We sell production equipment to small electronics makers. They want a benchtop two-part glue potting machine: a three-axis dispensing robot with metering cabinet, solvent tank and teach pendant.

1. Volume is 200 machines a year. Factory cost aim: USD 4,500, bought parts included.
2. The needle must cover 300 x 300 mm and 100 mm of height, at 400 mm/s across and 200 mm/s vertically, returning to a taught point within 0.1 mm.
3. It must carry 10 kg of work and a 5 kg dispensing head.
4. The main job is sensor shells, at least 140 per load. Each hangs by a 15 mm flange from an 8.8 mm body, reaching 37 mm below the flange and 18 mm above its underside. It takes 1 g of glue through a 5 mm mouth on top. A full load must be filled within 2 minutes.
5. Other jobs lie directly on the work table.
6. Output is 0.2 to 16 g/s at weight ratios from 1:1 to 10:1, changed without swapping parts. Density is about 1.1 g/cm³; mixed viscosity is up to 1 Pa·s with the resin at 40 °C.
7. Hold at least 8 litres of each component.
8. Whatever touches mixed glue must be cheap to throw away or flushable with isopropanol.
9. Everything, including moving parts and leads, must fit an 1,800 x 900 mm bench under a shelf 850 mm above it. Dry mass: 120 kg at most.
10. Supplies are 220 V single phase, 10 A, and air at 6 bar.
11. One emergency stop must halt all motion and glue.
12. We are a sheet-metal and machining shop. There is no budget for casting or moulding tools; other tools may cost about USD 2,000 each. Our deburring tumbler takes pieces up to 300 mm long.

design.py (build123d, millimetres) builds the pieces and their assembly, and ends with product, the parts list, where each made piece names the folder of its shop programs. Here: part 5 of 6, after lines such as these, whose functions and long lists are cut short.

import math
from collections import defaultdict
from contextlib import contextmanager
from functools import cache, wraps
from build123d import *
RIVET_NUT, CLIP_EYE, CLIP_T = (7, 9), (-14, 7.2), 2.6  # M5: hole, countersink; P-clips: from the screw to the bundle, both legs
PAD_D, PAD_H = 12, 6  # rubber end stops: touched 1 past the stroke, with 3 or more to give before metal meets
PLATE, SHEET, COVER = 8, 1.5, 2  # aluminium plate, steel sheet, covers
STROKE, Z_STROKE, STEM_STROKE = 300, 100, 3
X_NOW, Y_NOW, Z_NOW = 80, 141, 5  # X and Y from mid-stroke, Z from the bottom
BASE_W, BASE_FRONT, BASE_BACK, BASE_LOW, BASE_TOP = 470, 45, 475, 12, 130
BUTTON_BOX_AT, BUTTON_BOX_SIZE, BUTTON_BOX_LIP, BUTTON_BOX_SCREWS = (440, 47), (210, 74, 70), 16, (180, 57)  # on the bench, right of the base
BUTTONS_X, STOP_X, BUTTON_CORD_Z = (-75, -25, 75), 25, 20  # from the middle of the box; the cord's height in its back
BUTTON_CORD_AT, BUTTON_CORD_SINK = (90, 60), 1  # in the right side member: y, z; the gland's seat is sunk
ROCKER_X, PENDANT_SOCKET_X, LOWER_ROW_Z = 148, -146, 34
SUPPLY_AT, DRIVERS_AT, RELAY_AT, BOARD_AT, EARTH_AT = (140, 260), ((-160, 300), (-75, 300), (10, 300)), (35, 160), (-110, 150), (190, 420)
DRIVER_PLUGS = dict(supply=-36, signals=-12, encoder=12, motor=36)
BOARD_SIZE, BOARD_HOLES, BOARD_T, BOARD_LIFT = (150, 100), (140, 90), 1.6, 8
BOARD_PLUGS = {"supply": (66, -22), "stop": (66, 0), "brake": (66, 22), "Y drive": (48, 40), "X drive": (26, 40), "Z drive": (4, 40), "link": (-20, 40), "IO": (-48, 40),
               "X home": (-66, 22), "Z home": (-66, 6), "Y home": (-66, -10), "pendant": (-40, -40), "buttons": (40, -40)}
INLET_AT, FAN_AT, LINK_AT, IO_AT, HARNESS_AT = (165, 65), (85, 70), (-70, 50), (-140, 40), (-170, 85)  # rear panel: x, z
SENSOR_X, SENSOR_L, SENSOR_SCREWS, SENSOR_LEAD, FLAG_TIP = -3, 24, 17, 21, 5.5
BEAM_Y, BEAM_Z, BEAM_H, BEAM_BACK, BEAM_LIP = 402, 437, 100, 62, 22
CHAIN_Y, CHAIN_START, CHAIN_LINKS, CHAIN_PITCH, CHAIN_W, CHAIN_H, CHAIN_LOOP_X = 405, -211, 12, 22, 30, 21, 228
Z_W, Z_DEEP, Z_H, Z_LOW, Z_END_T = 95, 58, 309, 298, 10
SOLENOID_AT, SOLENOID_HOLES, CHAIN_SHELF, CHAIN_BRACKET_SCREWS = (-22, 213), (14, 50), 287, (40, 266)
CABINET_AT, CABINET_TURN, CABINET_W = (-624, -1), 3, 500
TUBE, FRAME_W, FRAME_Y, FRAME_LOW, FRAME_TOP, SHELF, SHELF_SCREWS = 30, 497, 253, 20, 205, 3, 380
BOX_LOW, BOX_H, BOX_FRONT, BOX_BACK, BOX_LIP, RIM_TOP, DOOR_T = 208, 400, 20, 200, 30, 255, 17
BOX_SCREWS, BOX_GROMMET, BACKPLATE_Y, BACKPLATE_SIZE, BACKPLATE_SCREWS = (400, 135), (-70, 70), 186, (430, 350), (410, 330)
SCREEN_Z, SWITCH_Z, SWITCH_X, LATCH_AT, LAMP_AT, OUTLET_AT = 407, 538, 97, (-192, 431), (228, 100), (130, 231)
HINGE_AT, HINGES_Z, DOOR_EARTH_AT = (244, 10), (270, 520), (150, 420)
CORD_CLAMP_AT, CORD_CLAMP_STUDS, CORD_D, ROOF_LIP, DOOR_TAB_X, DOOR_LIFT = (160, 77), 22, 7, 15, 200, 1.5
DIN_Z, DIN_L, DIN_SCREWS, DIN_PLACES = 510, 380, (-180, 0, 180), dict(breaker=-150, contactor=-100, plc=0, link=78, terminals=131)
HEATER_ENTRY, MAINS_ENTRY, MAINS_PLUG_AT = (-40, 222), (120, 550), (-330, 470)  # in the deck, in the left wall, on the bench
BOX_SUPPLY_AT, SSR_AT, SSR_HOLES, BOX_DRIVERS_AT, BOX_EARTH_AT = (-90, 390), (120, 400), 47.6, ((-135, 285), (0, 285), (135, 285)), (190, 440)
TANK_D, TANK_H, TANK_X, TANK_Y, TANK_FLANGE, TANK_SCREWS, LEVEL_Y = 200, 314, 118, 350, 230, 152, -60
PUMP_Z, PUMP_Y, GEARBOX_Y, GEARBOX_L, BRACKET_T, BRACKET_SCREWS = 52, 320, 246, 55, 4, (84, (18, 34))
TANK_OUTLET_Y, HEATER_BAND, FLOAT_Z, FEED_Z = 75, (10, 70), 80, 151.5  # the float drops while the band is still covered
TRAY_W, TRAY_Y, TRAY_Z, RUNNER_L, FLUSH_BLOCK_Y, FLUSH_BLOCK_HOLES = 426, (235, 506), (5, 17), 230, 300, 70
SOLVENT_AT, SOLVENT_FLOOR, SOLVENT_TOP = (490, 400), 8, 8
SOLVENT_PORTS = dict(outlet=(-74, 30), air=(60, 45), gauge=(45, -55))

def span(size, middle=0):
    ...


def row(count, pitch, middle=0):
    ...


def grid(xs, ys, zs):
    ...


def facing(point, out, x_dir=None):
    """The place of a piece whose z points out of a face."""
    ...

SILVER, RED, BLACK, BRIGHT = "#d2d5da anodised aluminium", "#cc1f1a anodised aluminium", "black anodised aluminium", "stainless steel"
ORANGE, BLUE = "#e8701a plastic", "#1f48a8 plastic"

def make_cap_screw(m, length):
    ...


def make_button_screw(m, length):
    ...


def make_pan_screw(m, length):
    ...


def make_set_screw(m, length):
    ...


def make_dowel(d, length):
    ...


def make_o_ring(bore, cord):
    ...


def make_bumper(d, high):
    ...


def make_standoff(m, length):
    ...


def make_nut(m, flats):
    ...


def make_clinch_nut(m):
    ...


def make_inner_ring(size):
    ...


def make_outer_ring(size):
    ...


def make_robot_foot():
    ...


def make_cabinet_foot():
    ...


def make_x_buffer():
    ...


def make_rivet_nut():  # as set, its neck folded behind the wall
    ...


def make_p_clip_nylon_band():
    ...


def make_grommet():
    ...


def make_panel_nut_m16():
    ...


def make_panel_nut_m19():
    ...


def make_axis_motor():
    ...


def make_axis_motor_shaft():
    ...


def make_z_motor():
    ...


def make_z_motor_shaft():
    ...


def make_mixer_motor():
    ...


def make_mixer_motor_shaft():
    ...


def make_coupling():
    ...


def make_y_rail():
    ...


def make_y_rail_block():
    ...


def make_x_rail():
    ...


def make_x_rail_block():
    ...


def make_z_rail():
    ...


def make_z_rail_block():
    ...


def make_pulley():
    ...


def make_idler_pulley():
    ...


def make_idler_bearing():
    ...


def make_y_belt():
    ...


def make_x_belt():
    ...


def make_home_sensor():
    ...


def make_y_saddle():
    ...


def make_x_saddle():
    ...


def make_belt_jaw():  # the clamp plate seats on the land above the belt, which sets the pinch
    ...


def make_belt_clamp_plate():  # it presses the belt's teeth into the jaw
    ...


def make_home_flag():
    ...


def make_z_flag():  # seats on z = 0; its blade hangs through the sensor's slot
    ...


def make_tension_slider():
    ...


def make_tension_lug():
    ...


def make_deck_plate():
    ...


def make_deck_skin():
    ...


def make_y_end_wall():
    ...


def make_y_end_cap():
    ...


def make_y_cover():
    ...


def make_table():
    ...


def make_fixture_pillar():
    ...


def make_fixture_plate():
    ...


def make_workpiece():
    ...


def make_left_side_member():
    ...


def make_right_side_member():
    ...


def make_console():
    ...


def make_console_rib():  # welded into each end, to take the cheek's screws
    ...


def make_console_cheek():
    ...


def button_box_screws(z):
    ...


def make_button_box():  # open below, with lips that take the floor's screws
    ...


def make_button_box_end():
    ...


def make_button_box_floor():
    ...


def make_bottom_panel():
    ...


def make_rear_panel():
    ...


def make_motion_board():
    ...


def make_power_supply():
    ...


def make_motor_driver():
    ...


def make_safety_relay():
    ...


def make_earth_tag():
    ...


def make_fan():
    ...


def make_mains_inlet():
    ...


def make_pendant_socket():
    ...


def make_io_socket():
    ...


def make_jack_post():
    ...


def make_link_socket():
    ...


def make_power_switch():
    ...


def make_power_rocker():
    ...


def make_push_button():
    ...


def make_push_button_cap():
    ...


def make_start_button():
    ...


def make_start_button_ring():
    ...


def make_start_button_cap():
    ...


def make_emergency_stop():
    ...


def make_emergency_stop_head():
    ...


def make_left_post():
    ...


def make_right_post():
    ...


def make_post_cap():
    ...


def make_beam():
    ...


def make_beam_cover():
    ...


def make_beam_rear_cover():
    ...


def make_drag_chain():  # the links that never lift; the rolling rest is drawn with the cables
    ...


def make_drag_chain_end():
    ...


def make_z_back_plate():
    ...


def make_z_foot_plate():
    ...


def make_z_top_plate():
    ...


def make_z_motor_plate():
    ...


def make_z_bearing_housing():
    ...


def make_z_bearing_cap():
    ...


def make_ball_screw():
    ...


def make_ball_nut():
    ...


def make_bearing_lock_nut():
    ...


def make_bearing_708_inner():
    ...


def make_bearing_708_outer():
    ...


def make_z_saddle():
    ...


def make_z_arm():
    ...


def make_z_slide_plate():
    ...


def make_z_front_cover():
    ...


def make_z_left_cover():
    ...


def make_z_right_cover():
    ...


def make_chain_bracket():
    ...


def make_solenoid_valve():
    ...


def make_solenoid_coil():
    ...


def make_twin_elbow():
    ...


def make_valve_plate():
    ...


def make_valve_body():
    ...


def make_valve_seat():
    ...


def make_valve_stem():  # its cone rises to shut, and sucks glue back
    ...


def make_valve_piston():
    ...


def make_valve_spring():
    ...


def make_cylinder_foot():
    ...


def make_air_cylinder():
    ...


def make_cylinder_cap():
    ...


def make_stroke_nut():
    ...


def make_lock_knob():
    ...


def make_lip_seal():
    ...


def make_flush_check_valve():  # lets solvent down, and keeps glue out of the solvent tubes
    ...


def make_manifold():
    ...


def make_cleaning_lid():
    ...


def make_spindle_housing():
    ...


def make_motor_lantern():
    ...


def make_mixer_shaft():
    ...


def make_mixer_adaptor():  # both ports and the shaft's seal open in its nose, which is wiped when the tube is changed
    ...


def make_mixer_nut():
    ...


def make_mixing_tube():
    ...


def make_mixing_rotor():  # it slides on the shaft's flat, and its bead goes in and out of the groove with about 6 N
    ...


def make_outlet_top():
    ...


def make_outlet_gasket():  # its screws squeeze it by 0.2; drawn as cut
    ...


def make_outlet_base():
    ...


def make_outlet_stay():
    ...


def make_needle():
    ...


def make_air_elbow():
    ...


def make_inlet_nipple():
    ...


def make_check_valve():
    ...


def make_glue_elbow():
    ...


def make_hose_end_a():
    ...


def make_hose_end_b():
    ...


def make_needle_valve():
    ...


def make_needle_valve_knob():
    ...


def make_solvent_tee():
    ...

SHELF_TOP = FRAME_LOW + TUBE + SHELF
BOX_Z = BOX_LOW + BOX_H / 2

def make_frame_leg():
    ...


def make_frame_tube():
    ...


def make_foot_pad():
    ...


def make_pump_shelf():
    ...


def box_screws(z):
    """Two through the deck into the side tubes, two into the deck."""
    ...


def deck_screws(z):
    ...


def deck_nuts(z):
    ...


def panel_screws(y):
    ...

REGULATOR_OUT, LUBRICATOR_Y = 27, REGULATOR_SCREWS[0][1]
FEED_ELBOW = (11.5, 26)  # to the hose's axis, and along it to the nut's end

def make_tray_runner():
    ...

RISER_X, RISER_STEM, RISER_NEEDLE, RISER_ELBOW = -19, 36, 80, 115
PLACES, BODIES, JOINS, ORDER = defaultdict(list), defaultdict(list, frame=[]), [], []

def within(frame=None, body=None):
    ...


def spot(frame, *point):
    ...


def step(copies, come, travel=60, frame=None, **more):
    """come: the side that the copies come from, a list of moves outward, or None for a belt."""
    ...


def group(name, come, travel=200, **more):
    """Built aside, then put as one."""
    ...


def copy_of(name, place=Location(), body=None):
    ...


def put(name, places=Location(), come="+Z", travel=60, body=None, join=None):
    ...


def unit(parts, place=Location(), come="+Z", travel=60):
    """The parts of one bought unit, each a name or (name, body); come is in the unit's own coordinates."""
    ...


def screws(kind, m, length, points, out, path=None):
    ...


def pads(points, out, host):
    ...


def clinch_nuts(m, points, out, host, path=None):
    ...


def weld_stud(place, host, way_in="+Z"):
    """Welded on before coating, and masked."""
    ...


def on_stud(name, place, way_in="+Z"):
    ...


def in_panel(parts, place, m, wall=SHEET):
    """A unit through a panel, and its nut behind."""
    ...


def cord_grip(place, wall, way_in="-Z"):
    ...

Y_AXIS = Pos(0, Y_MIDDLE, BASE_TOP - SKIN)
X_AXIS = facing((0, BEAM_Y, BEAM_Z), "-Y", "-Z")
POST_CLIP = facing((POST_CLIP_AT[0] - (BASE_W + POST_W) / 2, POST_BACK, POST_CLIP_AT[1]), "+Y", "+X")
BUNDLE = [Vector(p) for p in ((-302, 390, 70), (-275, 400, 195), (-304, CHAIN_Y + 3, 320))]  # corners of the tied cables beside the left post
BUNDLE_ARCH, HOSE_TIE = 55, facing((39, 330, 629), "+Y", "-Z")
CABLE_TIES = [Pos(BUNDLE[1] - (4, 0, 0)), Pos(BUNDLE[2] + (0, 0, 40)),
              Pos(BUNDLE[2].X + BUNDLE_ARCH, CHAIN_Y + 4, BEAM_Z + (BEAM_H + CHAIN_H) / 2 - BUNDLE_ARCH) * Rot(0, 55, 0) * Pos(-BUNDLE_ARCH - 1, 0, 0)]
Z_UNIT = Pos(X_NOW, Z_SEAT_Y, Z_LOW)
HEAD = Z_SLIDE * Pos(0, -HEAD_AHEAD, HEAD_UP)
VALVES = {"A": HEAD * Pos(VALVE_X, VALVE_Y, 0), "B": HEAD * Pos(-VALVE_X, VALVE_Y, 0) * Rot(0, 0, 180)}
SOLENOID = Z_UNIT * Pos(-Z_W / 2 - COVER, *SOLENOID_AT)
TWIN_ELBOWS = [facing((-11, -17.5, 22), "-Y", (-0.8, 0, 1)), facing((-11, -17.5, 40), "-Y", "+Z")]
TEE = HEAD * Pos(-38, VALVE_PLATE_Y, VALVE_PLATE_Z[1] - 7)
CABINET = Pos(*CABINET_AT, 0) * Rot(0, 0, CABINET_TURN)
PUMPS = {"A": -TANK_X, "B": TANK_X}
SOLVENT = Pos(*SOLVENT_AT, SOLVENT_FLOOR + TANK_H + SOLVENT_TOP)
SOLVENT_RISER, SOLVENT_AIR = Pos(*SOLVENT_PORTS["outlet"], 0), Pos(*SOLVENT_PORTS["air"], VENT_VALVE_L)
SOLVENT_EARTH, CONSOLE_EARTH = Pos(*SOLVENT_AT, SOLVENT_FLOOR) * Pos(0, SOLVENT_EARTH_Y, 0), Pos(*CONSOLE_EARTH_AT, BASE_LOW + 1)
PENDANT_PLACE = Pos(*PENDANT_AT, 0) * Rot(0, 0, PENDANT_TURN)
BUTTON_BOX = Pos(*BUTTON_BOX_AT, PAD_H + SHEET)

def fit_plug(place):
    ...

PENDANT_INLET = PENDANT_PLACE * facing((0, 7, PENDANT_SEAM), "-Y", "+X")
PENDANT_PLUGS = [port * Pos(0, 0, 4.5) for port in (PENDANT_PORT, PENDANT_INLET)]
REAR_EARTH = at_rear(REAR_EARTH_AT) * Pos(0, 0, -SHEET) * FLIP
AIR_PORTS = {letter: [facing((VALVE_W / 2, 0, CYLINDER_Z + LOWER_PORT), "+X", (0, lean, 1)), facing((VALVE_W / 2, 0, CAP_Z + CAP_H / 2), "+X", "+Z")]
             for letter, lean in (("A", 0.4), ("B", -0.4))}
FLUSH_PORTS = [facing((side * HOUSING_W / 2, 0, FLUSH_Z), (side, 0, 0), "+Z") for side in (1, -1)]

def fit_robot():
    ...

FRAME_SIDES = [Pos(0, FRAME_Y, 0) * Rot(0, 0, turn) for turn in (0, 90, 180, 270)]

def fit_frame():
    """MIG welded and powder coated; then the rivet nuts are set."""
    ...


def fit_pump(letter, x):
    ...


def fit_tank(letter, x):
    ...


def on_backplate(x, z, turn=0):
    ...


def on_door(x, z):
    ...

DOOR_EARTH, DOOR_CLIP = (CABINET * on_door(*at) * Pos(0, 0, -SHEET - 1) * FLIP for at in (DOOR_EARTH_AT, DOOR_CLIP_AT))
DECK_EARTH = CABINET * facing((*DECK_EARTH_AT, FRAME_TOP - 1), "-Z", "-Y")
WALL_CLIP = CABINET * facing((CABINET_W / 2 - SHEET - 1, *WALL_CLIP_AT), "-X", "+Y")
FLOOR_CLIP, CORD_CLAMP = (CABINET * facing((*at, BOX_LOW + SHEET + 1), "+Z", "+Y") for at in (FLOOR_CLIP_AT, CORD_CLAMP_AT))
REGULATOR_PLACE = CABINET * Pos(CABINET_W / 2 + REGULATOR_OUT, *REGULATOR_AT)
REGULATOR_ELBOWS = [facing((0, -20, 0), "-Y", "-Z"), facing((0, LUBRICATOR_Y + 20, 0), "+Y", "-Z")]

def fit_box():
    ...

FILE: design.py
def fit_door():
    swing = {"at": spot(CABINET, *HINGE_AT, 0), "axis": [0, 0, 1], "angle": 90}
    with group("door", [(0, 0, 15), (0, -120, 0)], turn=swing):  # hung open, swung shut with the latch turned, and locked
        door = put("Door", facing((0, 0, BOX_Z), "+Y", "+X"))
        put("Hinge socket half", grid(*HINGE_AT, HINGES_Z), "+Y", join=(door, "weld"))
        put("Door tab", (DOOR_TAB_X, 0, 0), "+Y", join=(door, "weld"))
        for at in (DOOR_EARTH, DOOR_CLIP):
            weld_stud(at, door)
        on_stud("Earth tag", DOOR_EARTH)
        on_stud("Cable clip", DOOR_CLIP)
        put("Door pad", (BOX_LIP / 2 - CABINET_W / 2, SHEET, LATCH_AT[1]), "+Y", join=(door, "glue"))
        for parts, clip, z in ((["Touch screen", "Touch screen glass"], "Screen clamp", SCREEN_Z), (["Temperature controller", "Temperature display"], "Controller clamp", SWITCH_Z)):
            put(clip, on_door(0, z) * Pos(0, 0, -SHEET), "+Y", 90, join=(unit(parts, on_door(0, z), travel=90)[0], "clamp"))
        put("Legend holder", [on_door(x, SWITCH_Z) for x in span(2 * SWITCH_X)], "-Y")
        in_panel(["Run button", "Run button lens"], on_door(-SWITCH_X, SWITCH_Z) * Pos(0, 0, 1.5), 22, SHEET + 1.5)
        in_panel(["Heating selector", "Heating selector grip"], on_door(SWITCH_X, SWITCH_Z) * Pos(0, 0, 1.5) * Rot(0, 0, 45), 22, SHEET + 1.5)
        in_panel(["Latch body", ("Latch handle", "latch"), ("Latch barrel", "latch")], on_door(*LATCH_AT), 22)
        with within(CABINET * on_door(*LATCH_AT), "latch"):
            put("Latch tongue", (0, 0, -BOX_FRONT - SHEET), "-Z")
            screws("Pan", 5, 10, [(0, 0, -BOX_FRONT - SHEET - 3)], "-Z")


def fit_cabinet():
    with group("cabinet", "+Z"):
        fit_frame()
        for letter, x in PUMPS.items():
            fit_pump(letter, x)
        put("Flush solenoids", (0, FLUSH_BLOCK_Y, SHELF_TOP))
        screws("Pan", 4, 10, grid(span(FLUSH_BLOCK_HOLES), FLUSH_BLOCK_Y, SHELF_TOP + 4), "+Z", [(0, 0, 200)])
        with group("tank deck", "+Z", 60):
            deck = put("Tank deck", (0, 0, BOX_LOW))
            weld_stud(DECK_EARTH, deck)
            clinch_nuts(5, deck_nuts(FRAME_TOP), "-Z", deck)
            on_stud("Earth tag", DECK_EARTH)
            cord_grip(Pos(*HEATER_ENTRY, BOX_LOW), SHELF)
        fit_box()
        screws("Pan", 5, 12, deck_screws(BOX_LOW), "+Z")
        for p in box_screws(BOX_LOW + SHEET):
            screws("Button", 5, 16, [p], "+Z", [(0, 0, 36), (-p[0] / 5, 0, 0), (0, -200, 0)])
        for letter, x in PUMPS.items():
            fit_tank(letter, x)
        out = (FRAME_W + SHEET) / 2
        put("Front panel", (0, FRAME_Y - out, 0), "-Y")
        put("Back panel", (0, FRAME_Y + out, 0), "+Y")
        put("Grommet", [facing((x, FRAME_Y + out + SHEET / 2, SHELF_TOP + PUMP_Z), "+Y") for x in row(3, TANK_X)], "+Y")
        for side in (-1, 1):
            put("Side panel", Pos(side * out, FRAME_Y, 0) * Rot(0, 0, 90), (side, 0, 0))
        for side in FRAME_SIDES:
            with within(CABINET * side):
                screws("Pan", 5, 12, panel_screws(-FRAME_W / 2 - SHEET), "-Y")
        with group("drip tray", "+Y", 300):  # TIG welded tight
            tray = put("Drip tray")
            for side in (-1, 1):
                put("Drip tray side", (side * (TRAY_W - SHEET) / 2, 0, 0), (side, 0, 0), join=(tray, "weld"))
        JOINS.extend([tray, f"Tray runner-{n}", "rests"] for n in (1, 2))
        with within(body="door"):
            fit_door()


def fit_solvent_tank():
    with group("solvent tank", "+Z"):  # TIG welded
        floor = put("Solvent tank floor", (*SOLVENT_AT, 0))
        shell = put("Tank shell", (*SOLVENT_AT, SOLVENT_FLOOR), join=(floor, "weld"))
        with within(SOLVENT):
            put("Solvent tank top", join=(shell, "weld"))
            step([copy_of("Ball valve", SOLVENT_RISER), copy_of("Ball valve lever", SOLVENT_RISER),
                  copy_of("Riser knob", SOLVENT_RISER * facing((RISER_X - 13, 0, RISER_NEEDLE), "-X"))], "+Z", 340)
            unit(["Vent valve", "Vent valve sleeve"], Pos(*SOLVENT_PORTS["air"], 0))
            put("Supply elbow", SOLVENT_AIR * Rot(0, 0, 90))
            put("Tank gauge", (*SOLVENT_PORTS["gauge"], 0))
            put("Filler plug")
        with within(SOLVENT_EARTH):
            put("Earth tag")
            screws("Pan", 4, 8, [(0, 0, 1)], "+Z")


def fit_button_box():
    wide, deep, high = BUTTON_BOX_SIZE
    on_top = lambda x: facing((x, 0, high), "+Z", "+X")
    with within(BUTTON_BOX), group("button box", "+Z"):
        box = put("Button box")
        clinch_nuts(4, button_box_screws(SHEET), "+Z", box, [(0, 0, 10), (250, 0, 0)])
        for side in (-1, 1):  # TIG welded and dressed
            put("Button box end", (side * (wide - SHEET) / 2, 0, 0), (side, 0, 0), join=(box, "weld"))
        for x in BUTTONS_X[:2]:
            in_panel(["Push button", "Push button cap"], on_top(x), 19)
        in_panel(["Start button", "Start button ring", "Start button cap"], on_top(BUTTONS_X[2]), 19)
        in_panel(["Emergency stop", "Emergency stop head"], on_top(STOP_X), 16)
        cord_grip(facing((0, deep / 2, BUTTON_CORD_Z), "+Y", "+X"), SHEET, [(0, 0, -25), (0, 100, 0)])
        with group("button box floor", "-Z", 40):
            pads(grid(span(150), span(50), -SHEET), "-Z", put("Button box floor"))
        screws("Pan", 4, 6, button_box_screws(-SHEET), "-Z")


def fit_all():
    with group("robot", "+Z"):
        fit_robot()
    with within(CABINET):
        fit_cabinet()
        put("Mains plug", (*MAINS_PLUG_AT, 0))
    fit_solvent_tank()
    fit_button_box()
    unit(["Pendant base", "Pendant top", "Pendant display", "Pendant keypad"], PENDANT_PLACE)
    with within(PENDANT_INLET):
        put("Jack post", grid(span(25), 0, 0))
    for place in PENDANT_PLUGS:
        fit_plug(place)
    ORDER.append({"put": [copy_of("Cable tie", at) for at in CABLE_TIES] + [copy_of("Hose tie", HOSE_TIE, "carriage")], "in_place": "tied"})


# ---------------------------------------------------------------- Cables and hoses

CABLES = []
SHEATH, GREY_SHEATH, LIVE, NEUTRAL, EARTH = "black rubber", "#77797b plastic", "brown plastic", "blue plastic", "#9bb52e plastic"
MILKY, CLEAR_TUBE = "#e4e6ee plastic", "#d5d5cc plastic"


def on(body, frame, *points):
    return [(body, (frame * Pos(*p)).position) for p in points]


def fixed(*points):
    return on("frame", Location(), *points)


def hanging(radius, *points):
    return [(*p, radius) for p in fixed(*points)]


def riding(body, *points):
    return on(body, Location(), *points)


def in_cabinet(*points, body="frame"):
    return on(body, CABINET, *points)


def lay(d, finish, through):
    CABLES.append({"d": d, "finish": finish, "through": [[body, [round(v, 2) for v in p], [round(v, 4) for v in along.normalized()]] for body, p, along in through]})


def wire(d, finish, *runs):
    """Straight runs from corner to corner, bent at six diameters, or wider where they hang free."""
    bodies, points, radii = zip(*((*p, 6 * d)[:3] for run in runs for p in run))
    legs = [b - a for a, b in zip(points, points[1:])]
    wants = [0, *(r * math.tan(math.radians(a.get_angle(b)) / 2) for r, a, b in zip(radii[1:], legs, legs[1:])), 0]
    room = [min(1, (leg.length - 0.5) / (a + b + 1e-6)) for leg, a, b in zip(legs, wants, wants[1:])]
    through = [(bodies[0], points[0], legs[0])]
    for k in range(1, len(legs)):
        back = max(0.25, wants[k] * min(room[k - 1:k + 1]))
        through += [(bodies[k], points[k] + leg.normalized() * (side * back), leg) for side, leg in ((-1, legs[k - 1]), (1, legs[k]))]
    lay(d, finish, [*through, (bodies[-1], points[-1], legs[-1])])


def hose(d, finish, *runs):
    """A free curve through its points; the first and last two give the directions of its ends."""
    bodies, points = zip(*(p for run in runs for p in run))
    legs = [b - a for a, b in zip(points, points[1:])]
    along = [legs[0], legs[0], *(a / a.dot(a) + b / b.dot(b) for a, b in zip(legs[1:-2], legs[2:-1])), legs[-1], legs[-1]]
    lay(d, finish, zip(bodies, points, along))


def board_plug(name, high):
    x, y = (a + b for a, b in zip(BOARD_AT, BOARD_PLUGS[name]))
    return fixed(*grid(x, y, (BASE_LOW + BOARD_LIFT + BOARD_T, high)))


def terminal(place, x, y, seat_z, lead):
    return on("frame", place, (x, y, seat_z - 2), (x, y, seat_z + lead))


def supply_terminal(place, k, lead):
    """0 to 2 plus, 3 to 5 minus, then earth, neutral and live."""
    return terminal(place, row(9, 9.5)[k], -99, 16, lead)


def driver_plug(place, name, lead):
    return terminal(place, 31, DRIVER_PLUGS[name], 20, lead)


def sensor_lead(place):
    """Out of the end of the home sensor's foot, flat on the plate below the flag's path, and down through its hole."""
    start, drop = (y - STROKE / 2 for y in (SENSOR_L / 2, SENSOR_LEAD + 3.5))
    return [(*p, 8) for p in on("frame", place, *grid(SENSOR_X, (start, drop), 1.25), (SENSOR_X, drop, -28))]


def back(run):
    return run[::-1]


def through_clip(clip, u, v, ends, body="frame"):
    return on(body, clip, *grid(CLIP_EYE[0] + u, ends, CLIP_EYE[1] + v))


def over_hinge(k):
    """One of six leads, in a hanging loop between the clips on the wall and on the door."""
    u, v = 3.9 * math.cos(k * math.pi / 3), 3.9 * math.sin(k * math.pi / 3)
    return through_clip(WALL_CLIP, u, v, (-45, 65)) + through_clip(DOOR_CLIP, u, v, (65, -25), "door")


def beside_post(u, v, across, up):
    """The tied bundle rises left of the gantry and arches over into the chain."""
    return hanging(160, *(p + (u, v, 0) for p in BUNDLE)) + hanging(BUNDLE_ARCH, (BUNDLE[-1].X + u, CHAIN_Y + across, BEAM_Z + (BEAM_H + CHAIN_H) / 2 + up))


def through_chain(y, up):
    """From the chain's fixed end round its loop to the moving end; y across it, up toward the loop's middle."""
    low, high = BEAM_Z + (BEAM_H + CHAIN_H) / 2 + up, Z_LOW + CHAIN_SHELF + CHAIN_H / 2 - up
    return [(*p, (high - low) / 2) for p in riding("carriage", *grid(CHAIN_LOOP_X - up, CHAIN_Y + y, (low, high)))]


def wire_robot():
    supply, relay = Pos(*SUPPLY_AT, BASE_LOW), Pos(*RELAY_AT, BASE_LOW)
    drivers = {axis: Pos(*at, BASE_LOW) for axis, at in zip("ZXY", DRIVERS_AT)}
    relay_terminal = lambda side, k, lead: terminal(relay, 9 * side, row(4, 18)[k], 45, lead)
    for finish, x, k in ((LIVE, 7, 8), (NEUTRAL, -7, 7)):
        wire(3, finish, fixed((165 + x, 445, 60), (165 + x, 400, 60), (210 + x, 385, 50), (210 + x, 110, 40), (148 + x, 62, 30), (148 + x, 32, 30)))
        wire(3, finish, fixed((148 + x, 32, 39), (148 + x, 70, 39)), back(supply_terminal(supply, k, 30)))
    wire(3, EARTH, fixed((165, 445, 74), (165, 425, 74), (198, 425, 66)), on("frame", REAR_EARTH, (1, 40, 4), (1, 14, 2.5)))
    wire(3, EARTH, on("frame", REAR_EARTH, (-1, 14, 2.5), (-3, 82, 3)), on("frame", Pos(*EARTH_AT, BASE_LOW), (0, 30, 3), (0, 14, 2.5)))
    wire(3, EARTH, fixed((161, 445, 74), (159, 400, 74)), back(supply_terminal(supply, 6, 36)))
    wire(3, EARTH, on("frame", CONSOLE_EARTH, (0, 14, 2.5), (0, 40, 2.5)), fixed((212, 125, 26), (212, 466, 26)), on("frame", Pos(*EARTH_AT, BASE_LOW), (-2, 46, 2.5), (-1, 14, 2.5)))
    wire(5, SHEATH, supply_terminal(supply, 0, 62), back(relay_terminal(1, 2, 33)))
    wire(4, SHEATH, supply_terminal(supply, 1, 40), fixed((90, 98, 60), (0, 98, 60)), back(board_plug("supply", 60)))
    wire(3, SHEATH, supply_terminal(supply, 2, 30), fixed((108, 400, 50), (108, 430, 46), (108, 460, 46)))
    wire(3, GREY_SHEATH, relay_terminal(-1, 0, 22), back(board_plug("stop", 77)))
    for x in (*BUTTONS_X, STOP_X):
        wire(2, GREY_SHEATH, on("frame", BUTTON_BOX, *grid(x, 0, (BUTTON_BOX_SIZE[2] - 30, BUTTON_CORD_Z)), (x / 25, 16, BUTTON_CORD_Z)))
    wire(CORD_D, SHEATH, fixed(*grid((212, 300), *BUTTON_CORD_AT), (360, 185, 4), (BUTTON_BOX_AT[0], 185, 4)), on("frame", BUTTON_BOX, *grid(0, (78, 16), BUTTON_CORD_Z)))
    wire(3, GREY_SHEATH, fixed((212, 92, 62), (190, 92, 62), (140, 95, 84), (100, 105, 86)), back(relay_terminal(1, 0, 35)))  # the stop's two channels
    wire(2.5, GREY_SHEATH, fixed((212, 88, 62), (190, 88, 62), (140, 80, 96), (75, 95, 103)), back(relay_terminal(1, 1, 46)))  # the reset button's second contact
    wire(3, GREY_SHEATH, fixed((212, 90, 58), (190, 90, 58), (130, 74, 70), (-20, 76, 66)), back(board_plug("buttons", 66)))
    wire(4, GREY_SHEATH, fixed((PENDANT_SOCKET_X, 26.5, LOWER_ROW_Z), (PENDANT_SOCKET_X, 45, LOWER_ROW_Z), (-148, 72, 58)), back(board_plug("pendant", 58)))
    for k, axis in enumerate("ZXY"):
        wire(5, SHEATH, relay_terminal(-1, k + 1, 44 - 7 * k), back(driver_plug(drivers[axis], "supply", 69 - 7 * k)))
        wire(4, GREY_SHEATH, board_plug(f"{axis} drive", 58 + 5 * k), on("frame", drivers[axis], (0, -36, 48 + 5 * k)), back(driver_plug(drivers[axis], "signals", 28 + 5 * k)))
    wire(4, GREY_SHEATH, board_plug("brake", 82), back(driver_plug(drivers["Z"], "motor", 50)))  # on to the brake's pair in the Z motor's cable
    wire(5, GREY_SHEATH, board_plug("link", 74), fixed((-100, 360, 74), *grid(LINK_AT[0] - 2.5, (420, 464.5), LINK_AT[1])))
    wire(4, GREY_SHEATH, relay_terminal(1, 3, 45), fixed((-55, 370, 92), *grid(LINK_AT[0] + 3, (420, 464.5), LINK_AT[1])))  # the cabinet's stop loop and its feedback
    wire(5, GREY_SHEATH, board_plug("IO", 52), fixed((-176, 250, 50), (-176, 370, 50), (IO_AT[0], 430, IO_AT[1]), (IO_AT[0], 465, IO_AT[1])))
    wire(6, SHEATH, driver_plug(drivers["Y"], "motor", 43), fixed((0, 384, 73), (0, 417.8, 73)))
    wire(2.5, GREY_SHEATH, sensor_lead(Y_AXIS), back(board_plug("Y home", 106)))
    to_post = lambda u, v, x, y: fixed(*grid(HARNESS_AT[0] + u, (420, 525 + u), HARNESS_AT[1] + v), (x - 259, y + 504, 140)) + through_clip(POST_CLIP, x, y, (60, -40))
    wire(6, SHEATH, driver_plug(drivers["X"], "motor", 58), to_post(5, 2, 3, 0), fixed((-258, 480, 437), (60, 480, 437), (130, 458, 437), (178.8, 458, 437)))
    wire(2.5, GREY_SHEATH, board_plug("X home", 79), to_post(2, -6, 0, -4.5), fixed((-250, 476, 426), (-160, 476, 426)), back(sensor_lead(X_AXIS)))
    wire(6, SHEATH, driver_plug(drivers["Z"], "motor", 60), to_post(-3, 5, -3, 0), fixed((-272, 484, 410), (-284, 470, 497.5), (-284, 398, 497.5)), through_chain(-7, 0),
         riding("carriage", (-10, 398, 595.5), (-10, 462, 565), (42, 462, 535)), on("carriage", Z_UNIT, (-38, 30, 254), (-38, -20, 254), (-28.2, -29, 255)))
    wire(2.5, GREY_SHEATH, board_plug("Z home", 83), to_post(-5, -3, 0, 4.5), fixed((-266, 477, 410), (-276, 466, 493.5), (-276, 402, 493.5)), through_chain(-3, -4),
         riding("carriage", (20, 402, 599.5), (0, 385, 550), (14, 364, 490), (16, 364, 385), (30, 376, 368), (50, 386, 368)),
         on("carriage", Z_UNIT, (SENSOR_X, 24, 60), (SENSOR_X, -5, 74), (-10, -4, 100), (-10, -2, 120), (-7, -1.5, 130)))


def wire_cabinet():
    place = lambda x, z, turn=0: CABINET * on_backplate(x, z, turn)
    supply, drivers = place(*BOX_SUPPLY_AT, -90), [place(*at, -90) for at in BOX_DRIVERS_AT]
    din = lambda name, x, side, lead: terminal(place(DIN_PLACES[name], DIN_Z), x, *((18 * side, 35) if name in ("link", "terminals") else (30 * side, 50)), lead)
    plc = lambda k, side, lead: din("plc", row(10, 13)[k], side, lead)
    relay = lambda x, y, lead: terminal(place(*SSR_AT), 22 * x, 13 * y, 23, lead)
    down = lambda u, v, high, low: in_cabinet(*grid(BOX_GROMMET[0] + u, BOX_GROMMET[1] + v, (high, low)))
    grommet_way = lambda u, v: in_cabinet(*grid((228, 285), OUTLET_AT[0] + u, OUTLET_AT[1] + v))
    out = lambda u, v: through_clip(FLOOR_CLIP, *((math.copysign(2.8, u), 0.5) if v > 0 else (0, -4)), (55, -25)) + grommet_way(u, v)
    wire(8, SHEATH, in_cabinet((*MAINS_PLUG_AT, 15), (-330, 300, 15), (-322, 130, 290), (-322, *MAINS_ENTRY), (-225, *MAINS_ENTRY)))
    for finish, x, k in ((LIVE, -9, 8), (NEUTRAL, 9, 7)):
        wire(3, finish, in_cabinet((-225, 120, 550 + x / 4), (-205, 120, 550 + x / 4), (-185, 100, 550 + x / 4)), back(din("breaker", x, 1, 36)))
        wire(3, finish, din("breaker", x, -1, 24), back(supply_terminal(supply, k, 45 - x)))
    wire(3, EARTH, in_cabinet((-225, 122, 550), (-205, 122, 550), (-180, 150, 575), (190, 165, 575), (190, 170, 490), (190, 183.5, 470), (190, 183.5, 454)))
    wire(3, EARTH, on("frame", place(*BOX_EARTH_AT), (1, 14, 2.5), (3, 34, 4), (18, 34, 50)), over_hinge(3), on("door", DOOR_EARTH, (0, 28, 2.5), (0, 14, 2.5)))
    wire(3, EARTH, on("frame", place(*BOX_EARTH_AT), (-1, 14, 2.5), (-3, 28, 4), (-20, 28, 62)), back(din("terminals", -15, -1, 27)))
    wire(3, EARTH, din("terminals", -15, -1, 44), back(supply_terminal(supply, 6, 60)))
    wire(3, EARTH, din("terminals", -15, -1, 70), down(0, 2.5, 340, 170), on("frame", DECK_EARTH, (0, 45, 2.5), (0, 14, 2.5)))
    for finish, x, to in ((LIVE, -9, -35), (NEUTRAL, 9, -25)):
        wire(3, finish, din("breaker", x, -1, 50 + x / 3), back(din("terminals", to, -1, 65 + x / 3)))
    wire(5, SHEATH, supply_terminal(supply, 0, 70), back(din("contactor", -15, -1, 36)))
    wire(4, SHEATH, supply_terminal(supply, 1, 45), back(plc(0, -1, 30)))
    wire(3, GREY_SHEATH, plc(0, 1, 38), back(din("link", -8, 1, 53)))  # the coil's current: from the PLC out through the robot's safety relay
    wire(4, GREY_SHEATH, din("link", 8, 1, 62), back(din("contactor", 0, 1, 47)))  # and back to the coil; with the mirror contact's pair
    wire(4, SHEATH, din("contactor", 15, 1, 30), back(plc(1, 1, 30)))  # switched 24 V for the solenoids' outputs
    wire(4, GREY_SHEATH, din("link", 8, -1, 45), back(plc(9, -1, 30)))
    wire(3, GREY_SHEATH, plc(7, -1, 72), back(relay(-1, -1, 60)))  # the heater's low-level interlock
    wire(4, GREY_SHEATH, plc(9, 1, 30), in_cabinet((*LAMP_AT, 540), (*LAMP_AT, 568)))
    wire(3, LIVE, din("terminals", 15, -1, 24), back(relay(1, 1, 36)))
    wire(3, LIVE, relay(1, -1, 46), back(din("terminals", 5, -1, 34)))
    for k, driver in enumerate(drivers):
        wire(5, SHEATH, din("contactor", 15 * (k > 0), -1, 34 + 6 * k), back(driver_plug(driver, "supply", 42 + 4 * k)))
        wire(4, GREY_SHEATH, plc(1 + 3 * k, -1, 26), back(driver_plug(driver, "signals", 32)))
    on_the_door = ((0, plc(8, 1, 50), 0, 28, SCREEN_Z), (1, plc(7, 1, 56), -SWITCH_X, 43.5, SWITCH_Z), (2, relay(-1, 1, 60), 0, 75, SWITCH_Z - 14),
                   (4, din("terminals", 25, 1, 50), SWITCH_X, 43.5, SWITCH_Z), (5, din("terminals", 15, 1, 60), 0, 75, SWITCH_Z + 10))
    for k, start, x, y, z in on_the_door:
        wire(4, GREY_SHEATH, start, over_hinge(k), in_cabinet((150, 50, 420), (x + 55, y + 22, z - 35), (x, y + 24, z), (x, y, z), body="door"))
    for k, x in enumerate(PUMPS.values()):
        side = 2 * k - 1
        wire(6, SHEATH, driver_plug(drivers[k], "motor", 40), in_cabinet((-70 + 45 * side, 120, 335)), down(6 * side, 4, 305, 170), in_cabinet((x, 123, 170), (x, 123, 130.2)))
        wire(4, GREY_SHEATH, plc(2 + k, -1, 60), down(7.5 * side, -3, 350, 180), in_cabinet((x / 2, 200, 178), (x, 290, 178), (x, 290, 199)))
        wire(4, GREY_SHEATH, plc(5 + k, -1, 64), down(5.5 * side, -7, 350, 158), in_cabinet((x / 3, 200, 150), (x / 3, 424, 135), (x + 20, 424, 127), (x + 20, 402, 127)))
    wire(4, GREY_SHEATH, plc(8, -1, 56), down(0, 8, 355, 148), in_cabinet((-15, 300, 148), (-15, 300, 119)))
    wire(6, SHEATH, din("terminals", -5, -1, 78), down(0, -4, 370, 140), in_cabinet((*HEATER_ENTRY, 155), (*HEATER_ENTRY, 268), (-98, 231, 268)))
    wire(6, SHEATH, din("link", -8, -1, 55), in_cabinet((95, 104, 320)), out(-5, 3), hanging(100, (-318, 240, 120), (-305, 330, 4)), fixed((-290, 590, 4), (LINK_AT[0], 590, 20), (LINK_AT[0], 545, LINK_AT[1]), (LINK_AT[0], 510.5, LINK_AT[1])))
    wire(3, EARTH, on("frame", SOLVENT_EARTH, (0, 14, 2.5), (0, 45, 2.5)), fixed((260, 660, 2), (-480, 660, 2)),
         in_cabinet((5, 560, 96.5), (5, 450, 96.5), (-20, 400, 165), (-20, 130, 165)), on("frame", DECK_EARTH, (-2, 55, 4), (-1, 14, 2.5)))
    wire(CORD_D, SHEATH, din("terminals", 35, -1, 48), in_cabinet((100, 110, 330)), on("frame", CORD_CLAMP, *grid(0, (60, -25), CORD_D / 2 - 1)), grommet_way(-3, -5),
         hanging(100, (-345, 165, 110), (-345, 260, 4)), fixed((-325, 620, 4), (INLET_AT[0], 620, 4), (INLET_AT[0], 530, INLET_AT[1]), (INLET_AT[0], 479, INLET_AT[1])))  # its moulded C13 connector is not drawn
    wire(6, SHEATH, driver_plug(drivers[2], "motor", 56), in_cabinet((105, 110, 280)), out(4, 5), hanging(40, (-335, 230, 160), (-345, 310, -8)), beside_post(3, 2, 7, 0),
         through_chain(7, 0), riding("carriage", (0, 412, 595.5), (8, 455, 550), (18, 406, 523), (-12, 376, 523)))
    wire(3, SHEATH, plc(6, 1, 62), in_cabinet((100, 110, 320)), out(6, -3), hanging(44, (-342, 230, 150), (-351, 315, -12)), beside_post(-3, 3.5, 4, 6),
         through_chain(4, 6), riding("carriage", (-10, 409, 589.5), (-62, 380, 560), (-60, 338, 598), (-35.5, 338, 598)))


def lay_hoses():  # hoses to the head hang free; their middle points ride with the carriage
    head, carriage = (lambda *p: riding("head", *p)), (lambda *p: riding("carriage", *p))
    pump_z = SHELF_TOP + PUMP_Z
    flush_port = lambda x, u, v: in_cabinet((x, 308, 69), (x, 345, 69), (u, 450, pump_z + v), (u, 560 - 2 * u, pump_z + v))
    to_pump = lambda x: in_cabinet((x + 70, 590, pump_z + 10), (x, 515, pump_z), (x, 398, pump_z))
    for y in span(CHAIN_W - 16):  # the rolling links of the drag chain
        low, high = BEAM_Z + (BEAM_H + CHAIN_H) / 2, Z_LOW + CHAIN_SHELF + CHAIN_H / 2
        wire(16, "black plastic", fixed((CHAIN_START + CHAIN_LINKS * CHAIN_PITCH, CHAIN_Y + y, low)), through_chain(y, 0), carriage((X_NOW + 2 * CHAIN_PITCH, CHAIN_Y + y, high)))
    for x in PUMPS.values():  # a loop from the tank's cock to the pump; undone at the pump, it drains the tank
        nut, bow = (x + math.copysign(FEED_ELBOW[1] + u, x) for u in (0, 52))
        wire(12, MILKY, in_cabinet(*grid((nut, bow), TANK_Y + TANK_OUTLET_Y, FEED_Z), *grid((bow, nut), TANK_Y, FEED_Z)))
    hose(12, "#c8160f rubber", head((155, 209, 501), (155, 209, 525), (146, 211, 580), (120, 222, 618), (83, 260, 639)), carriage((39, 330, 634), (10, 430, 602)),
         fixed((-111, 520, 370), (-236, 530, 288), (-420, 600, 190)), to_pump(PUMPS["A"]))
    hose(7, BRIGHT, head((20, 209, 478), (20, 209, 510), (17, 214, 580), (27, 255, 622)), carriage((36, 330, 622), (12, 436, 588)),
         fixed((-118, 510, 378), (-240, 520, 298), (-400, 575, 190)), to_pump(PUMPS["B"]))
    hose(6, MILKY, on("head", TEE, (0, -5, 33), (0, -5, 40)), head((44, 296, 624)), carriage((46, 340, 623), (22, 436, 590)),
         fixed((-124, 520, 384), (-246, 530, 302), (-410, 590, 205)), in_cabinet((70, 575, 120), (3, 515, pump_z + 7), (3, 460, pump_z + 7), (11, 345, 69), (11, 308, 69)))
    hose(6, MILKY, on("head", TEE, (13, -5, 19), (18, -5, 19)), head((100, 272, 572), (135, 260, 540)), on("head", HEAD * FLUSH_PORTS[0], (50, 0, 23), (20, 0, 23)))
    hose(6, MILKY, on("head", TEE, (-6, -5, 19), (-13, -5, 19)), head((2, 274, 538)), on("head", HEAD * FLUSH_PORTS[1], (50, 0, 23), (20, 0, 23)))
    air_elbow = lambda letter, k: on("head", VALVES[letter] * AIR_PORTS[letter][k], (10, 0, 12), (22, 0, 12))
    branch = lambda k, z: on("carriage", SOLENOID * TWIN_ELBOWS[k], (18, 0, z), (8, 0, z))
    hose(4, CLEAR_TUBE, air_elbow("B", 1), head((31, 222, 570), (22, 262, 596)), branch(1, 14.5))
    hose(4, CLEAR_TUBE, air_elbow("B", 0), head((30, 228, 545), (12, 258, 590)), carriage((0, 295, 575)), branch(0, 14.5))
    hose(4, CLEAR_TUBE, air_elbow("A", 1), head((126, 225, 570), (135, 290, 602)), carriage((139, 362, 560), (112, 382, 525), (20, 382, 519), (-18, 350, 530), (-22, 320, 568), (-1, 315, 590)), branch(1, 5.5))
    hose(4, CLEAR_TUBE, air_elbow("A", 0), head((132, 230, 550), (142, 275, 586)), carriage((143, 360, 538), (112, 382, 514), (20, 378, 511), (-24, 348, 510), (-32, 318, 538), (-14, 314, 558)), branch(0, 5.5))
    hose(9, SHEATH, on("head", HEAD, (-29, 0, 131), (-33, 1, 136)), head((28, 258, 582), (0, 262, 602)), carriage((-44, 272, 588), (-70, 310, 552), (-45, 350, 528), (-16, 372, 523), (-12, 376, 523)))
    wire(6, GREY_SHEATH, flush_port(22, 8, 1), hanging(60, (-330, 560, 30), (-320, 420, 4)), beside_post(-3, -2, 0, 0), through_chain(0, 0),
         carriage((-25, 405, 595.5), (-32, 465, 560), (19.5, 465, 525), (19.5, 400, 542)), on("carriage", SOLENOID, (-11, 23, 31)))
    wire(8, CLEAR_TUBE, flush_port(0, 1, -2), in_cabinet((300, 560, 120), (CABINET_W / 2 + REGULATOR_OUT, 189, 280)), on("frame", REGULATOR_PLACE * REGULATOR_ELBOWS[1], (12, 0, 17)))
    wire(6, CLEAR_TUBE, flush_port(-11, -6, 5), fixed((-480, 640, 4)), hanging(160, (220, 640, 4), (330, 520, 20), (450, 530, 215)), on("frame", SOLVENT * SOLVENT_RISER, (100, 100, RISER_ELBOW), (70, 0, RISER_ELBOW), (RISER_X + 21, 0, RISER_ELBOW)))
    wire(8, CLEAR_TUBE, flush_port(-22, -7, -3.5), fixed((-480, 650, 4)), hanging(160, (240, 650, 4), (380, 545, 20), (550, 560, 200)), on("frame", SOLVENT * SOLVENT_AIR, (0, 95, 17), (0, 12, 17)))
    sixth = math.pi / 3
    helix = [(61 + 17 * k + 13 * math.cos(k * sixth), -58 + 28 * math.sin(k * sixth), -29 - 9 * k + 25 * math.cos(k * sixth)) for k in range(-4, 9)]
    hose(8, "#f53a10 plastic", on("frame", REGULATOR_PLACE * REGULATOR_ELBOWS[0], (12, 0, 17), (45, 0, 17)),  # the shop's air, by a stretched coil
         fixed((-336, 62, 301), (-292, 85, 255), (-312, 125, 228), (-328, 85, 202), (-272, 85, 160), (-283, 135, 125), (-302, 100, 95), (-272, 85, 75), (-244, 122, 56), (-248, 155, 10),
               (-218, 172, 4.5), (-140, 92, 4.5), (-85, 24, 4.5), (-34, 14, 4.5), *helix, (195, -48, -145)))
    coil = [(-205 + 58 * math.sin(k * sixth), -92 - 1.5 * k, -115 + 0.5 * k + 58 * math.cos(k * sixth)) for k in range(18)]  # spare length, in three turns
    hose(7, ORANGE, on("frame", PENDANT_PLUGS[1], (0, 0, 46), (0, 0, 50)), fixed((-311, -94, -10), (-275, -100, -52), *coil, (-225, -126, -52), (-178, -112, -36), (-160, -88, -10), (-151, -68, 22)),
         on("frame", PENDANT_PLUGS[0], (0, 0, 49), (0, 0, 46)))


def lay_cables():
    wire_robot()
    wire_cabinet()
    lay_hoses()
    return CABLES


if __name__ == "__main__":
    fit_all()
    assembly = Compound(children=[
        PLACES["Deck plate"][0] * make_deck_plate(),  # Deck plate-1
        PLACES["Left side member"][0] * make_left_side_member(),  # Left side member-1
        PLACES["Right side member"][0] * make_right_side_member(),  # Right side member-1
        *[at * make_cap_screw(4, 12) for at in PLACES["Cap screw M4x12"]],  # Cap screw M4x12
        PLACES["Deck skin"][0] * make_deck_skin(),  # Deck skin-1
        *[at * make_y_rail() for at in PLACES["Y rail"]],  # Y rail
        *[at * make_cap_screw(3, 12) for at in PLACES["Cap screw M3x12"]],  # Cap screw M3x12
        *[at * make_y_rail_block() for at in PLACES["Y rail block"]],  # Y rail block
        *[at * make_axis_motor() for at in PLACES["Axis motor"]],  # Axis motor
        *[at * make_axis_motor_shaft() for at in PLACES["Axis motor shaft"]],  # Axis motor shaft
        *[at * make_pulley() for at in PLACES["Pulley"]],  # Pulley
        *[at * make_set_screw(4, 4) for at in PLACES["Set screw M4x4"]],  # Set screw M4x4
        *[at * make_tension_slider() for at in PLACES["Tension slider"]],  # Tension slider
        *[at * make_tension_lug() for at in PLACES["Tension lug"]],  # Tension lug
        *[at * make_cap_screw(4, 16) for at in PLACES["Cap screw M4x16"]],  # Cap screw M4x16
        *[at * make_cap_screw(4, 25) for at in PLACES["Cap screw M4x25"]],  # Cap screw M4x25

        *[at * make_idler_bearing() for at in PLACES["Idler bearing"]],  # Idler bearing
        *[at * make_idler_pulley() for at in PLACES["Idler pulley"]],  # Idler pulley
        *[at * make_home_sensor() for at in PLACES["Home sensor"]],  # Home sensor
        *[at * make_button_screw(3, 8) for at in PLACES["Button screw M3x8"]],  # Button screw M3x8
        PLACES["Y belt"][0] * make_y_belt(),  # Y belt-1
        PLACES["Y saddle"][0] * make_y_saddle(),  # Y saddle-1
        *[at * make_dowel(4, 10) for at in PLACES["Dowel 4x10"]],  # Dowel 4x10
        *[at * make_home_flag() for at in PLACES["Home flag"]],  # Home flag
        *[at * make_belt_jaw() for at in PLACES["Belt jaw"]],  # Belt jaw
        *[at * make_belt_clamp_plate() for at in PLACES["Belt clamp plate"]],  # Belt clamp plate
        *[at * make_cap_screw(3, 10) for at in PLACES["Cap screw M3x10"]],  # Cap screw M3x10
        *[at * make_y_end_wall() for at in PLACES["Y end wall"]],  # Y end wall
        *[at * make_bumper(PAD_D, PAD_H) for at in PLACES["Buffer 12x6"]],  # Buffer 12x6
        PLACES["Y cover"][0] * make_y_cover(),  # Y cover-1
        *[at * make_y_end_cap() for at in PLACES["Y end cap"]],  # Y end cap
        *[at * make_pan_screw(4, 10) for at in PLACES["Pan screw M4x10"]],  # Pan screw M4x10
        PLACES["Table"][0] * make_table(),  # Table-1
        PLACES["Console"][0] * make_console(),  # Console-1
        *[at * make_console_rib() for at in PLACES["Console rib"]],  # Console rib
        *[at * make_console_cheek() for at in PLACES["Console cheek"]],  # Console cheek
        *[at * make_push_button() for at in PLACES["Push button"]],  # Push button
        *[at * make_push_button_cap() for at in PLACES["Push button cap"]],  # Push button cap
        *[at * make_panel_nut_m19() for at in PLACES["Panel nut M19"]],  # Panel nut M19
        PLACES["Start button"][0] * make_start_button(),  # Start button-1
        PLACES["Start button ring"][0] * make_start_button_ring(),  # Start button ring-1
        PLACES["Start button cap"][0] * make_start_button_cap(),  # Start button cap-1
        PLACES["Emergency stop"][0] * make_emergency_stop(),  # Emergency stop-1
        PLACES["Emergency stop head"][0] * make_emergency_stop_head(),  # Emergency stop head-1
        *[at * make_panel_nut_m16() for at in PLACES["Panel nut M16"]],  # Panel nut M16
        PLACES["Power switch"][0] * make_power_switch(),  # Power switch-1
        PLACES["Power rocker"][0] * make_power_rocker(),  # Power rocker-1
        PLACES["Button box"][0] * make_button_box(),  # Button box-1
        *[at * make_button_box_end() for at in PLACES["Button box end"]],  # Button box end
        PLACES["Button box floor"][0] * make_button_box_floor(),  # Button box floor-1
        PLACES["Pendant socket"][0] * make_pendant_socket(),  # Pendant socket-1
        *[at * make_jack_post() for at in PLACES["Jack post"]],  # Jack post
        PLACES["Bottom panel"][0] * make_bottom_panel(),  # Bottom panel-1
        *[at * make_standoff(3, 10) for at in PLACES["Standoff M3x10"]],  # Standoff M3x10
        *[at * make_clinch_nut(4) for at in PLACES["Clinch nut M4"]],  # Clinch nut M4
        PLACES["Motion board"][0] * make_motion_board(),  # Motion board-1
        *[at * make_power_supply() for at in PLACES["Power supply"]],  # Power supply
        *[at * make_pan_screw(4, 6) for at in PLACES["Pan screw M4x6"]],  # Pan screw M4x6
        *[at * make_motor_driver() for at in PLACES["Motor driver"]],  # Motor driver
        PLACES["Safety relay"][0] * make_safety_relay(),  # Safety relay-1
        *[at * make_pan_screw(4, 8) for at in PLACES["Pan screw M4x8"]],  # Pan screw M4x8
        *[at * make_earth_tag() for at in PLACES["Earth tag"]],  # Earth tag
        *[at * make_robot_foot() for at in PLACES["Robot foot"]],  # Robot foot
        *[at * make_cap_screw(5, 12) for at in PLACES["Cap screw M5x12"]],  # Cap screw M5x12
        PLACES["Rear panel"][0] * make_rear_panel(),  # Rear panel-1
        PLACES["Mains inlet"][0] * make_mains_inlet(),  # Mains inlet-1
        PLACES["Fan"][0] * make_fan(),  # Fan-1
        *[at * make_nut(4, 7) for at in PLACES["Nut M4"]],  # Nut M4
        PLACES["Link socket"][0] * make_link_socket(),  # Link socket-1
        PLACES["IO socket"][0] * make_io_socket(),  # IO socket-1
        *[at * make_grommet() for at in PLACES["Grommet"]],  # Grommet
        PLACES["Beam"][0] * make_beam(),  # Beam-1
        *[at * make_x_rail() for at in PLACES["X rail"]],  # X rail
        *[at * make_x_rail_block() for at in PLACES["X rail block"]],  # X rail block
        PLACES["X belt"][0] * make_x_belt(),  # X belt-1
        PLACES["X saddle"][0] * make_x_saddle(),  # X saddle-1
        PLACES["Left post"][0] * make_left_post(),  # Left post-1
        *[at * make_cap_screw(6, 16) for at in PLACES["Cap screw M6x16"]],  # Cap screw M6x16
        *[at * make_x_buffer() for at in PLACES["X buffer"]],  # X buffer
        *[at * make_post_cap() for at in PLACES["Post cap"]],  # Post cap
        *[at * make_button_screw(4, 8) for at in PLACES["Button screw M4x8"]],  # Button screw M4x8
        PLACES["Right post"][0] * make_right_post(),  # Right post-1
        PLACES["Beam cover"][0] * make_beam_cover(),  # Beam cover-1
        PLACES["Beam rear cover"][0] * make_beam_rear_cover(),  # Beam rear cover-1
        PLACES["Z back plate"][0] * make_z_back_plate(),  # Z back plate-1
        PLACES["Z bearing housing"][0] * make_z_bearing_housing(),  # Z bearing housing-1
        PLACES["Chain bracket"][0] * make_chain_bracket(),  # Chain bracket-1
        *[at * make_z_rail() for at in PLACES["Z rail"]],  # Z rail
        *[at * make_z_rail_block() for at in PLACES["Z rail block"]],  # Z rail block
        PLACES["Z saddle"][0] * make_z_saddle(),  # Z saddle-1
        PLACES["Z flag"][0] * make_z_flag(),  # Z flag-1
        *[at * make_button_screw(3, 5) for at in PLACES["Button screw M3x5"]],  # Button screw M3x5
        *[at * make_cap_screw(3, 8) for at in PLACES["Cap screw M3x8"]],  # Cap screw M3x8
        PLACES["Ball nut"][0] * make_ball_nut(),  # Ball nut-1
        PLACES["Ball screw"][0] * make_ball_screw(),  # Ball screw-1
        *[at * make_bearing_708_inner() for at in PLACES["Bearing 708 inner"]],  # Bearing 708 inner
        *[at * make_bearing_708_outer() for at in PLACES["Bearing 708 outer"]],  # Bearing 708 outer
        PLACES["Bearing lock nut"][0] * make_bearing_lock_nut(),  # Bearing lock nut-1
        PLACES["Z bearing cap"][0] * make_z_bearing_cap(),  # Z bearing cap-1
        *[at * make_coupling() for at in PLACES["Coupling"]],  # Coupling
        PLACES["Bearing 686 inner"][0] * make_inner_ring("686"),  # Bearing 686 inner-1
        PLACES["Bearing 686 outer"][0] * make_outer_ring("686"),  # Bearing 686 outer-1
        PLACES["Z foot plate"][0] * make_z_foot_plate(),  # Z foot plate-1
        PLACES["Z motor plate"][0] * make_z_motor_plate(),  # Z motor plate-1
        PLACES["Z motor"][0] * make_z_motor(),  # Z motor-1
        PLACES["Z motor shaft"][0] * make_z_motor_shaft(),  # Z motor shaft-1
        PLACES["Z top plate"][0] * make_z_top_plate(),  # Z top plate-1
        PLACES["Z front cover"][0] * make_z_front_cover(),  # Z front cover-1
        *[at * make_z_arm() for at in PLACES["Z arm"]],  # Z arm
        PLACES["Z slide plate"][0] * make_z_slide_plate(),  # Z slide plate-1
        *[at * make_cap_screw(4, 50) for at in PLACES["Cap screw M4x50"]],  # Cap screw M4x50
        PLACES["Z left cover"][0] * make_z_left_cover(),  # Z left cover-1
        *[at * make_clinch_nut(3) for at in PLACES["Clinch nut M3"]],  # Clinch nut M3
        PLACES["Solenoid valve"][0] * make_solenoid_valve(),  # Solenoid valve-1
        PLACES["Solenoid coil"][0] * make_solenoid_coil(),  # Solenoid coil-1
        *[at * make_cap_screw(3, 30) for at in PLACES["Cap screw M3x30"]],  # Cap screw M3x30
        *[at * make_twin_elbow() for at in PLACES["Twin elbow"]],  # Twin elbow
        PLACES["Z right cover"][0] * make_z_right_cover(),  # Z right cover-1
        PLACES["Drag chain end"][0] * make_drag_chain_end(),  # Drag chain end-1
        PLACES["Spindle housing"][0] * make_spindle_housing(),  # Spindle housing-1
        *[at * make_flush_check_valve() for at in PLACES["Flush check valve"]],  # Flush check valve
        PLACES["Mixer shaft"][0] * make_mixer_shaft(),  # Mixer shaft-1
        *[at * make_inner_ring("626") for at in PLACES["Bearing 626 inner"]],  # Bearing 626 inner
        *[at * make_outer_ring("626") for at in PLACES["Bearing 626 outer"]],  # Bearing 626 outer
        *[at * make_o_ring(6, 1.5) for at in PLACES["O ring 6x1.5"]],  # O ring 6x1.5
        PLACES["Manifold"][0] * make_manifold(),  # Manifold-1
        *[at * make_cap_screw(4, 35) for at in PLACES["Cap screw M4x35"]],  # Cap screw M4x35
        *[at * make_lip_seal() for at in PLACES["Lip seal"]],  # Lip seal
        *[at * make_o_ring(7, 1.5) for at in PLACES["O ring 7x1.5"]],  # O ring 7x1.5
        PLACES["Cleaning lid"][0] * make_cleaning_lid(),  # Cleaning lid-1
        PLACES["Motor lantern"][0] * make_motor_lantern(),  # Motor lantern-1
        PLACES["Mixer motor"][0] * make_mixer_motor(),  # Mixer motor-1
        PLACES["Mixer motor shaft"][0] * make_mixer_motor_shaft(),  # Mixer motor shaft-1
        PLACES["Valve plate"][0] * make_valve_plate(),  # Valve plate-1
        *[at * make_cap_screw(5, 10) for at in PLACES["Cap screw M5x10"]],  # Cap screw M5x10
        PLACES["Solvent tee"][0] * make_solvent_tee(),  # Solvent tee-1
        *[at * make_o_ring(14, 1.5) for at in PLACES["O ring 14x1.5"]],  # O ring 14x1.5
        *[at * make_valve_body() for at in PLACES["Valve body"]],  # Valve body
        *[at * make_o_ring(9, 1.5) for at in PLACES["O ring 9x1.5"]],  # O ring 9x1.5
        *[at * make_valve_seat() for at in PLACES["Valve seat"]],  # Valve seat
        *[at * make_valve_stem() for at in PLACES["Valve stem"]],  # Valve stem
        *[at * make_cylinder_foot() for at in PLACES["Cylinder foot"]],  # Cylinder foot
        *[at * make_o_ring(20, 1) for at in PLACES["O ring 20x1"]],  # O ring 20x1
        *[at * make_air_cylinder() for at in PLACES["Air cylinder"]],  # Air cylinder
        *[at * make_valve_spring() for at in PLACES["Valve spring"]],  # Valve spring
        *[at * make_valve_piston() for at in PLACES["Valve piston"]],  # Valve piston
        *[at * make_o_ring(16, 2) for at in PLACES["O ring 16x2"]],  # O ring 16x2
        *[at * make_cylinder_cap() for at in PLACES["Cylinder cap"]],  # Cylinder cap
        *[at * make_cap_screw(4, 60) for at in PLACES["Cap screw M4x60"]],  # Cap screw M4x60
        *[at * make_stroke_nut() for at in PLACES["Stroke nut"]],  # Stroke nut
        *[at * make_lock_knob() for at in PLACES["Lock knob"]],  # Lock knob
        *[at * make_cap_screw(4, 95) for at in PLACES["Cap screw M4x95"]],  # Cap screw M4x95
        *[at * make_air_elbow() for at in PLACES["Air elbow"]],  # Air elbow
        PLACES["Inlet nipple"][0] * make_inlet_nipple(),  # Inlet nipple-1
        *[at * make_glue_elbow() for at in PLACES["Glue elbow"]],  # Glue elbow
        PLACES["Hose end A"][0] * make_hose_end_a(),  # Hose end A-1
        PLACES["Check valve"][0] * make_check_valve(),  # Check valve-1
        PLACES["Hose end B"][0] * make_hose_end_b(),  # Hose end B-1
        *[at * make_needle_valve() for at in PLACES["Needle valve"]],  # Needle valve
        *[at * make_needle_valve_knob() for at in PLACES["Needle valve knob"]],  # Needle valve knob
        *[at * make_o_ring(3, 1.5) for at in PLACES["O ring 3x1.5"]],  # O ring 3x1.5
        *[at * make_cap_screw(4, 30) for at in PLACES["Cap screw M4x30"]],  # Cap screw M4x30
        PLACES["Mixer adaptor"][0] * make_mixer_adaptor(),  # Mixer adaptor-1
        PLACES["Mixing rotor"][0] * make_mixing_rotor(),  # Mixing rotor-1
        PLACES["Mixing tube"][0] * make_mixing_tube(),  # Mixing tube-1
        PLACES["Mixer nut"][0] * make_mixer_nut(),  # Mixer nut-1
        PLACES["Outlet top"][0] * make_outlet_top(),  # Outlet top-1
        PLACES["Outlet gasket"][0] * make_outlet_gasket(),  # Outlet gasket-1
        PLACES["Outlet base"][0] * make_outlet_base(),  # Outlet base-1
        *[at * make_cap_screw(3, 16) for at in PLACES["Cap screw M3x16"]],  # Cap screw M3x16
        *[at * make_needle() for at in PLACES["Needle"]],  # Needle
        PLACES["O ring 8x1.5"][0] * make_o_ring(8, 1.5),  # O ring 8x1.5-1
        PLACES["Outlet stay"][0] * make_outlet_stay(),  # Outlet stay-1
        PLACES["Drag chain"][0] * make_drag_chain(),  # Drag chain-1
        *[at * make_p_clip_nylon_band() for at in PLACES["Cable clip"]],  # Cable clip
        *[at * make_fixture_pillar() for at in PLACES["Fixture pillar"]],  # Fixture pillar
        PLACES["Fixture plate"][0] * make_fixture_plate(),  # Fixture plate-1
        *[at * make_workpiece() for at in PLACES["Workpiece"]],  # Workpiece
        *[at * make_button_screw(5, 16) for at in PLACES["Button screw M5x16"]],  # Button screw M5x16
        *[at * make_frame_leg() for at in PLACES["Frame leg"]],  # Frame leg
        *[at * make_foot_pad() for at in PLACES["Foot pad"]],  # Foot pad
        *[at * make_frame_tube() for at in PLACES["Frame tube"]],  # Frame tube
        PLACES["Pump shelf"][0] * make_pump_shelf(),  # Pump shelf-1
        *[at * make_tray_runner() for at in PLACES["Tray runner"]],  # Tray runner
        *[at * make_clinch_nut(5) for at in PLACES["Clinch nut M5"]],  # Clinch nut M5
        *[at * make_rivet_nut() for at in PLACES["Rivet nut"]],  # Rivet nut
        *[at * make_cabinet_foot() for at in PLACES["Cabinet foot"]],  # Cabinet foot
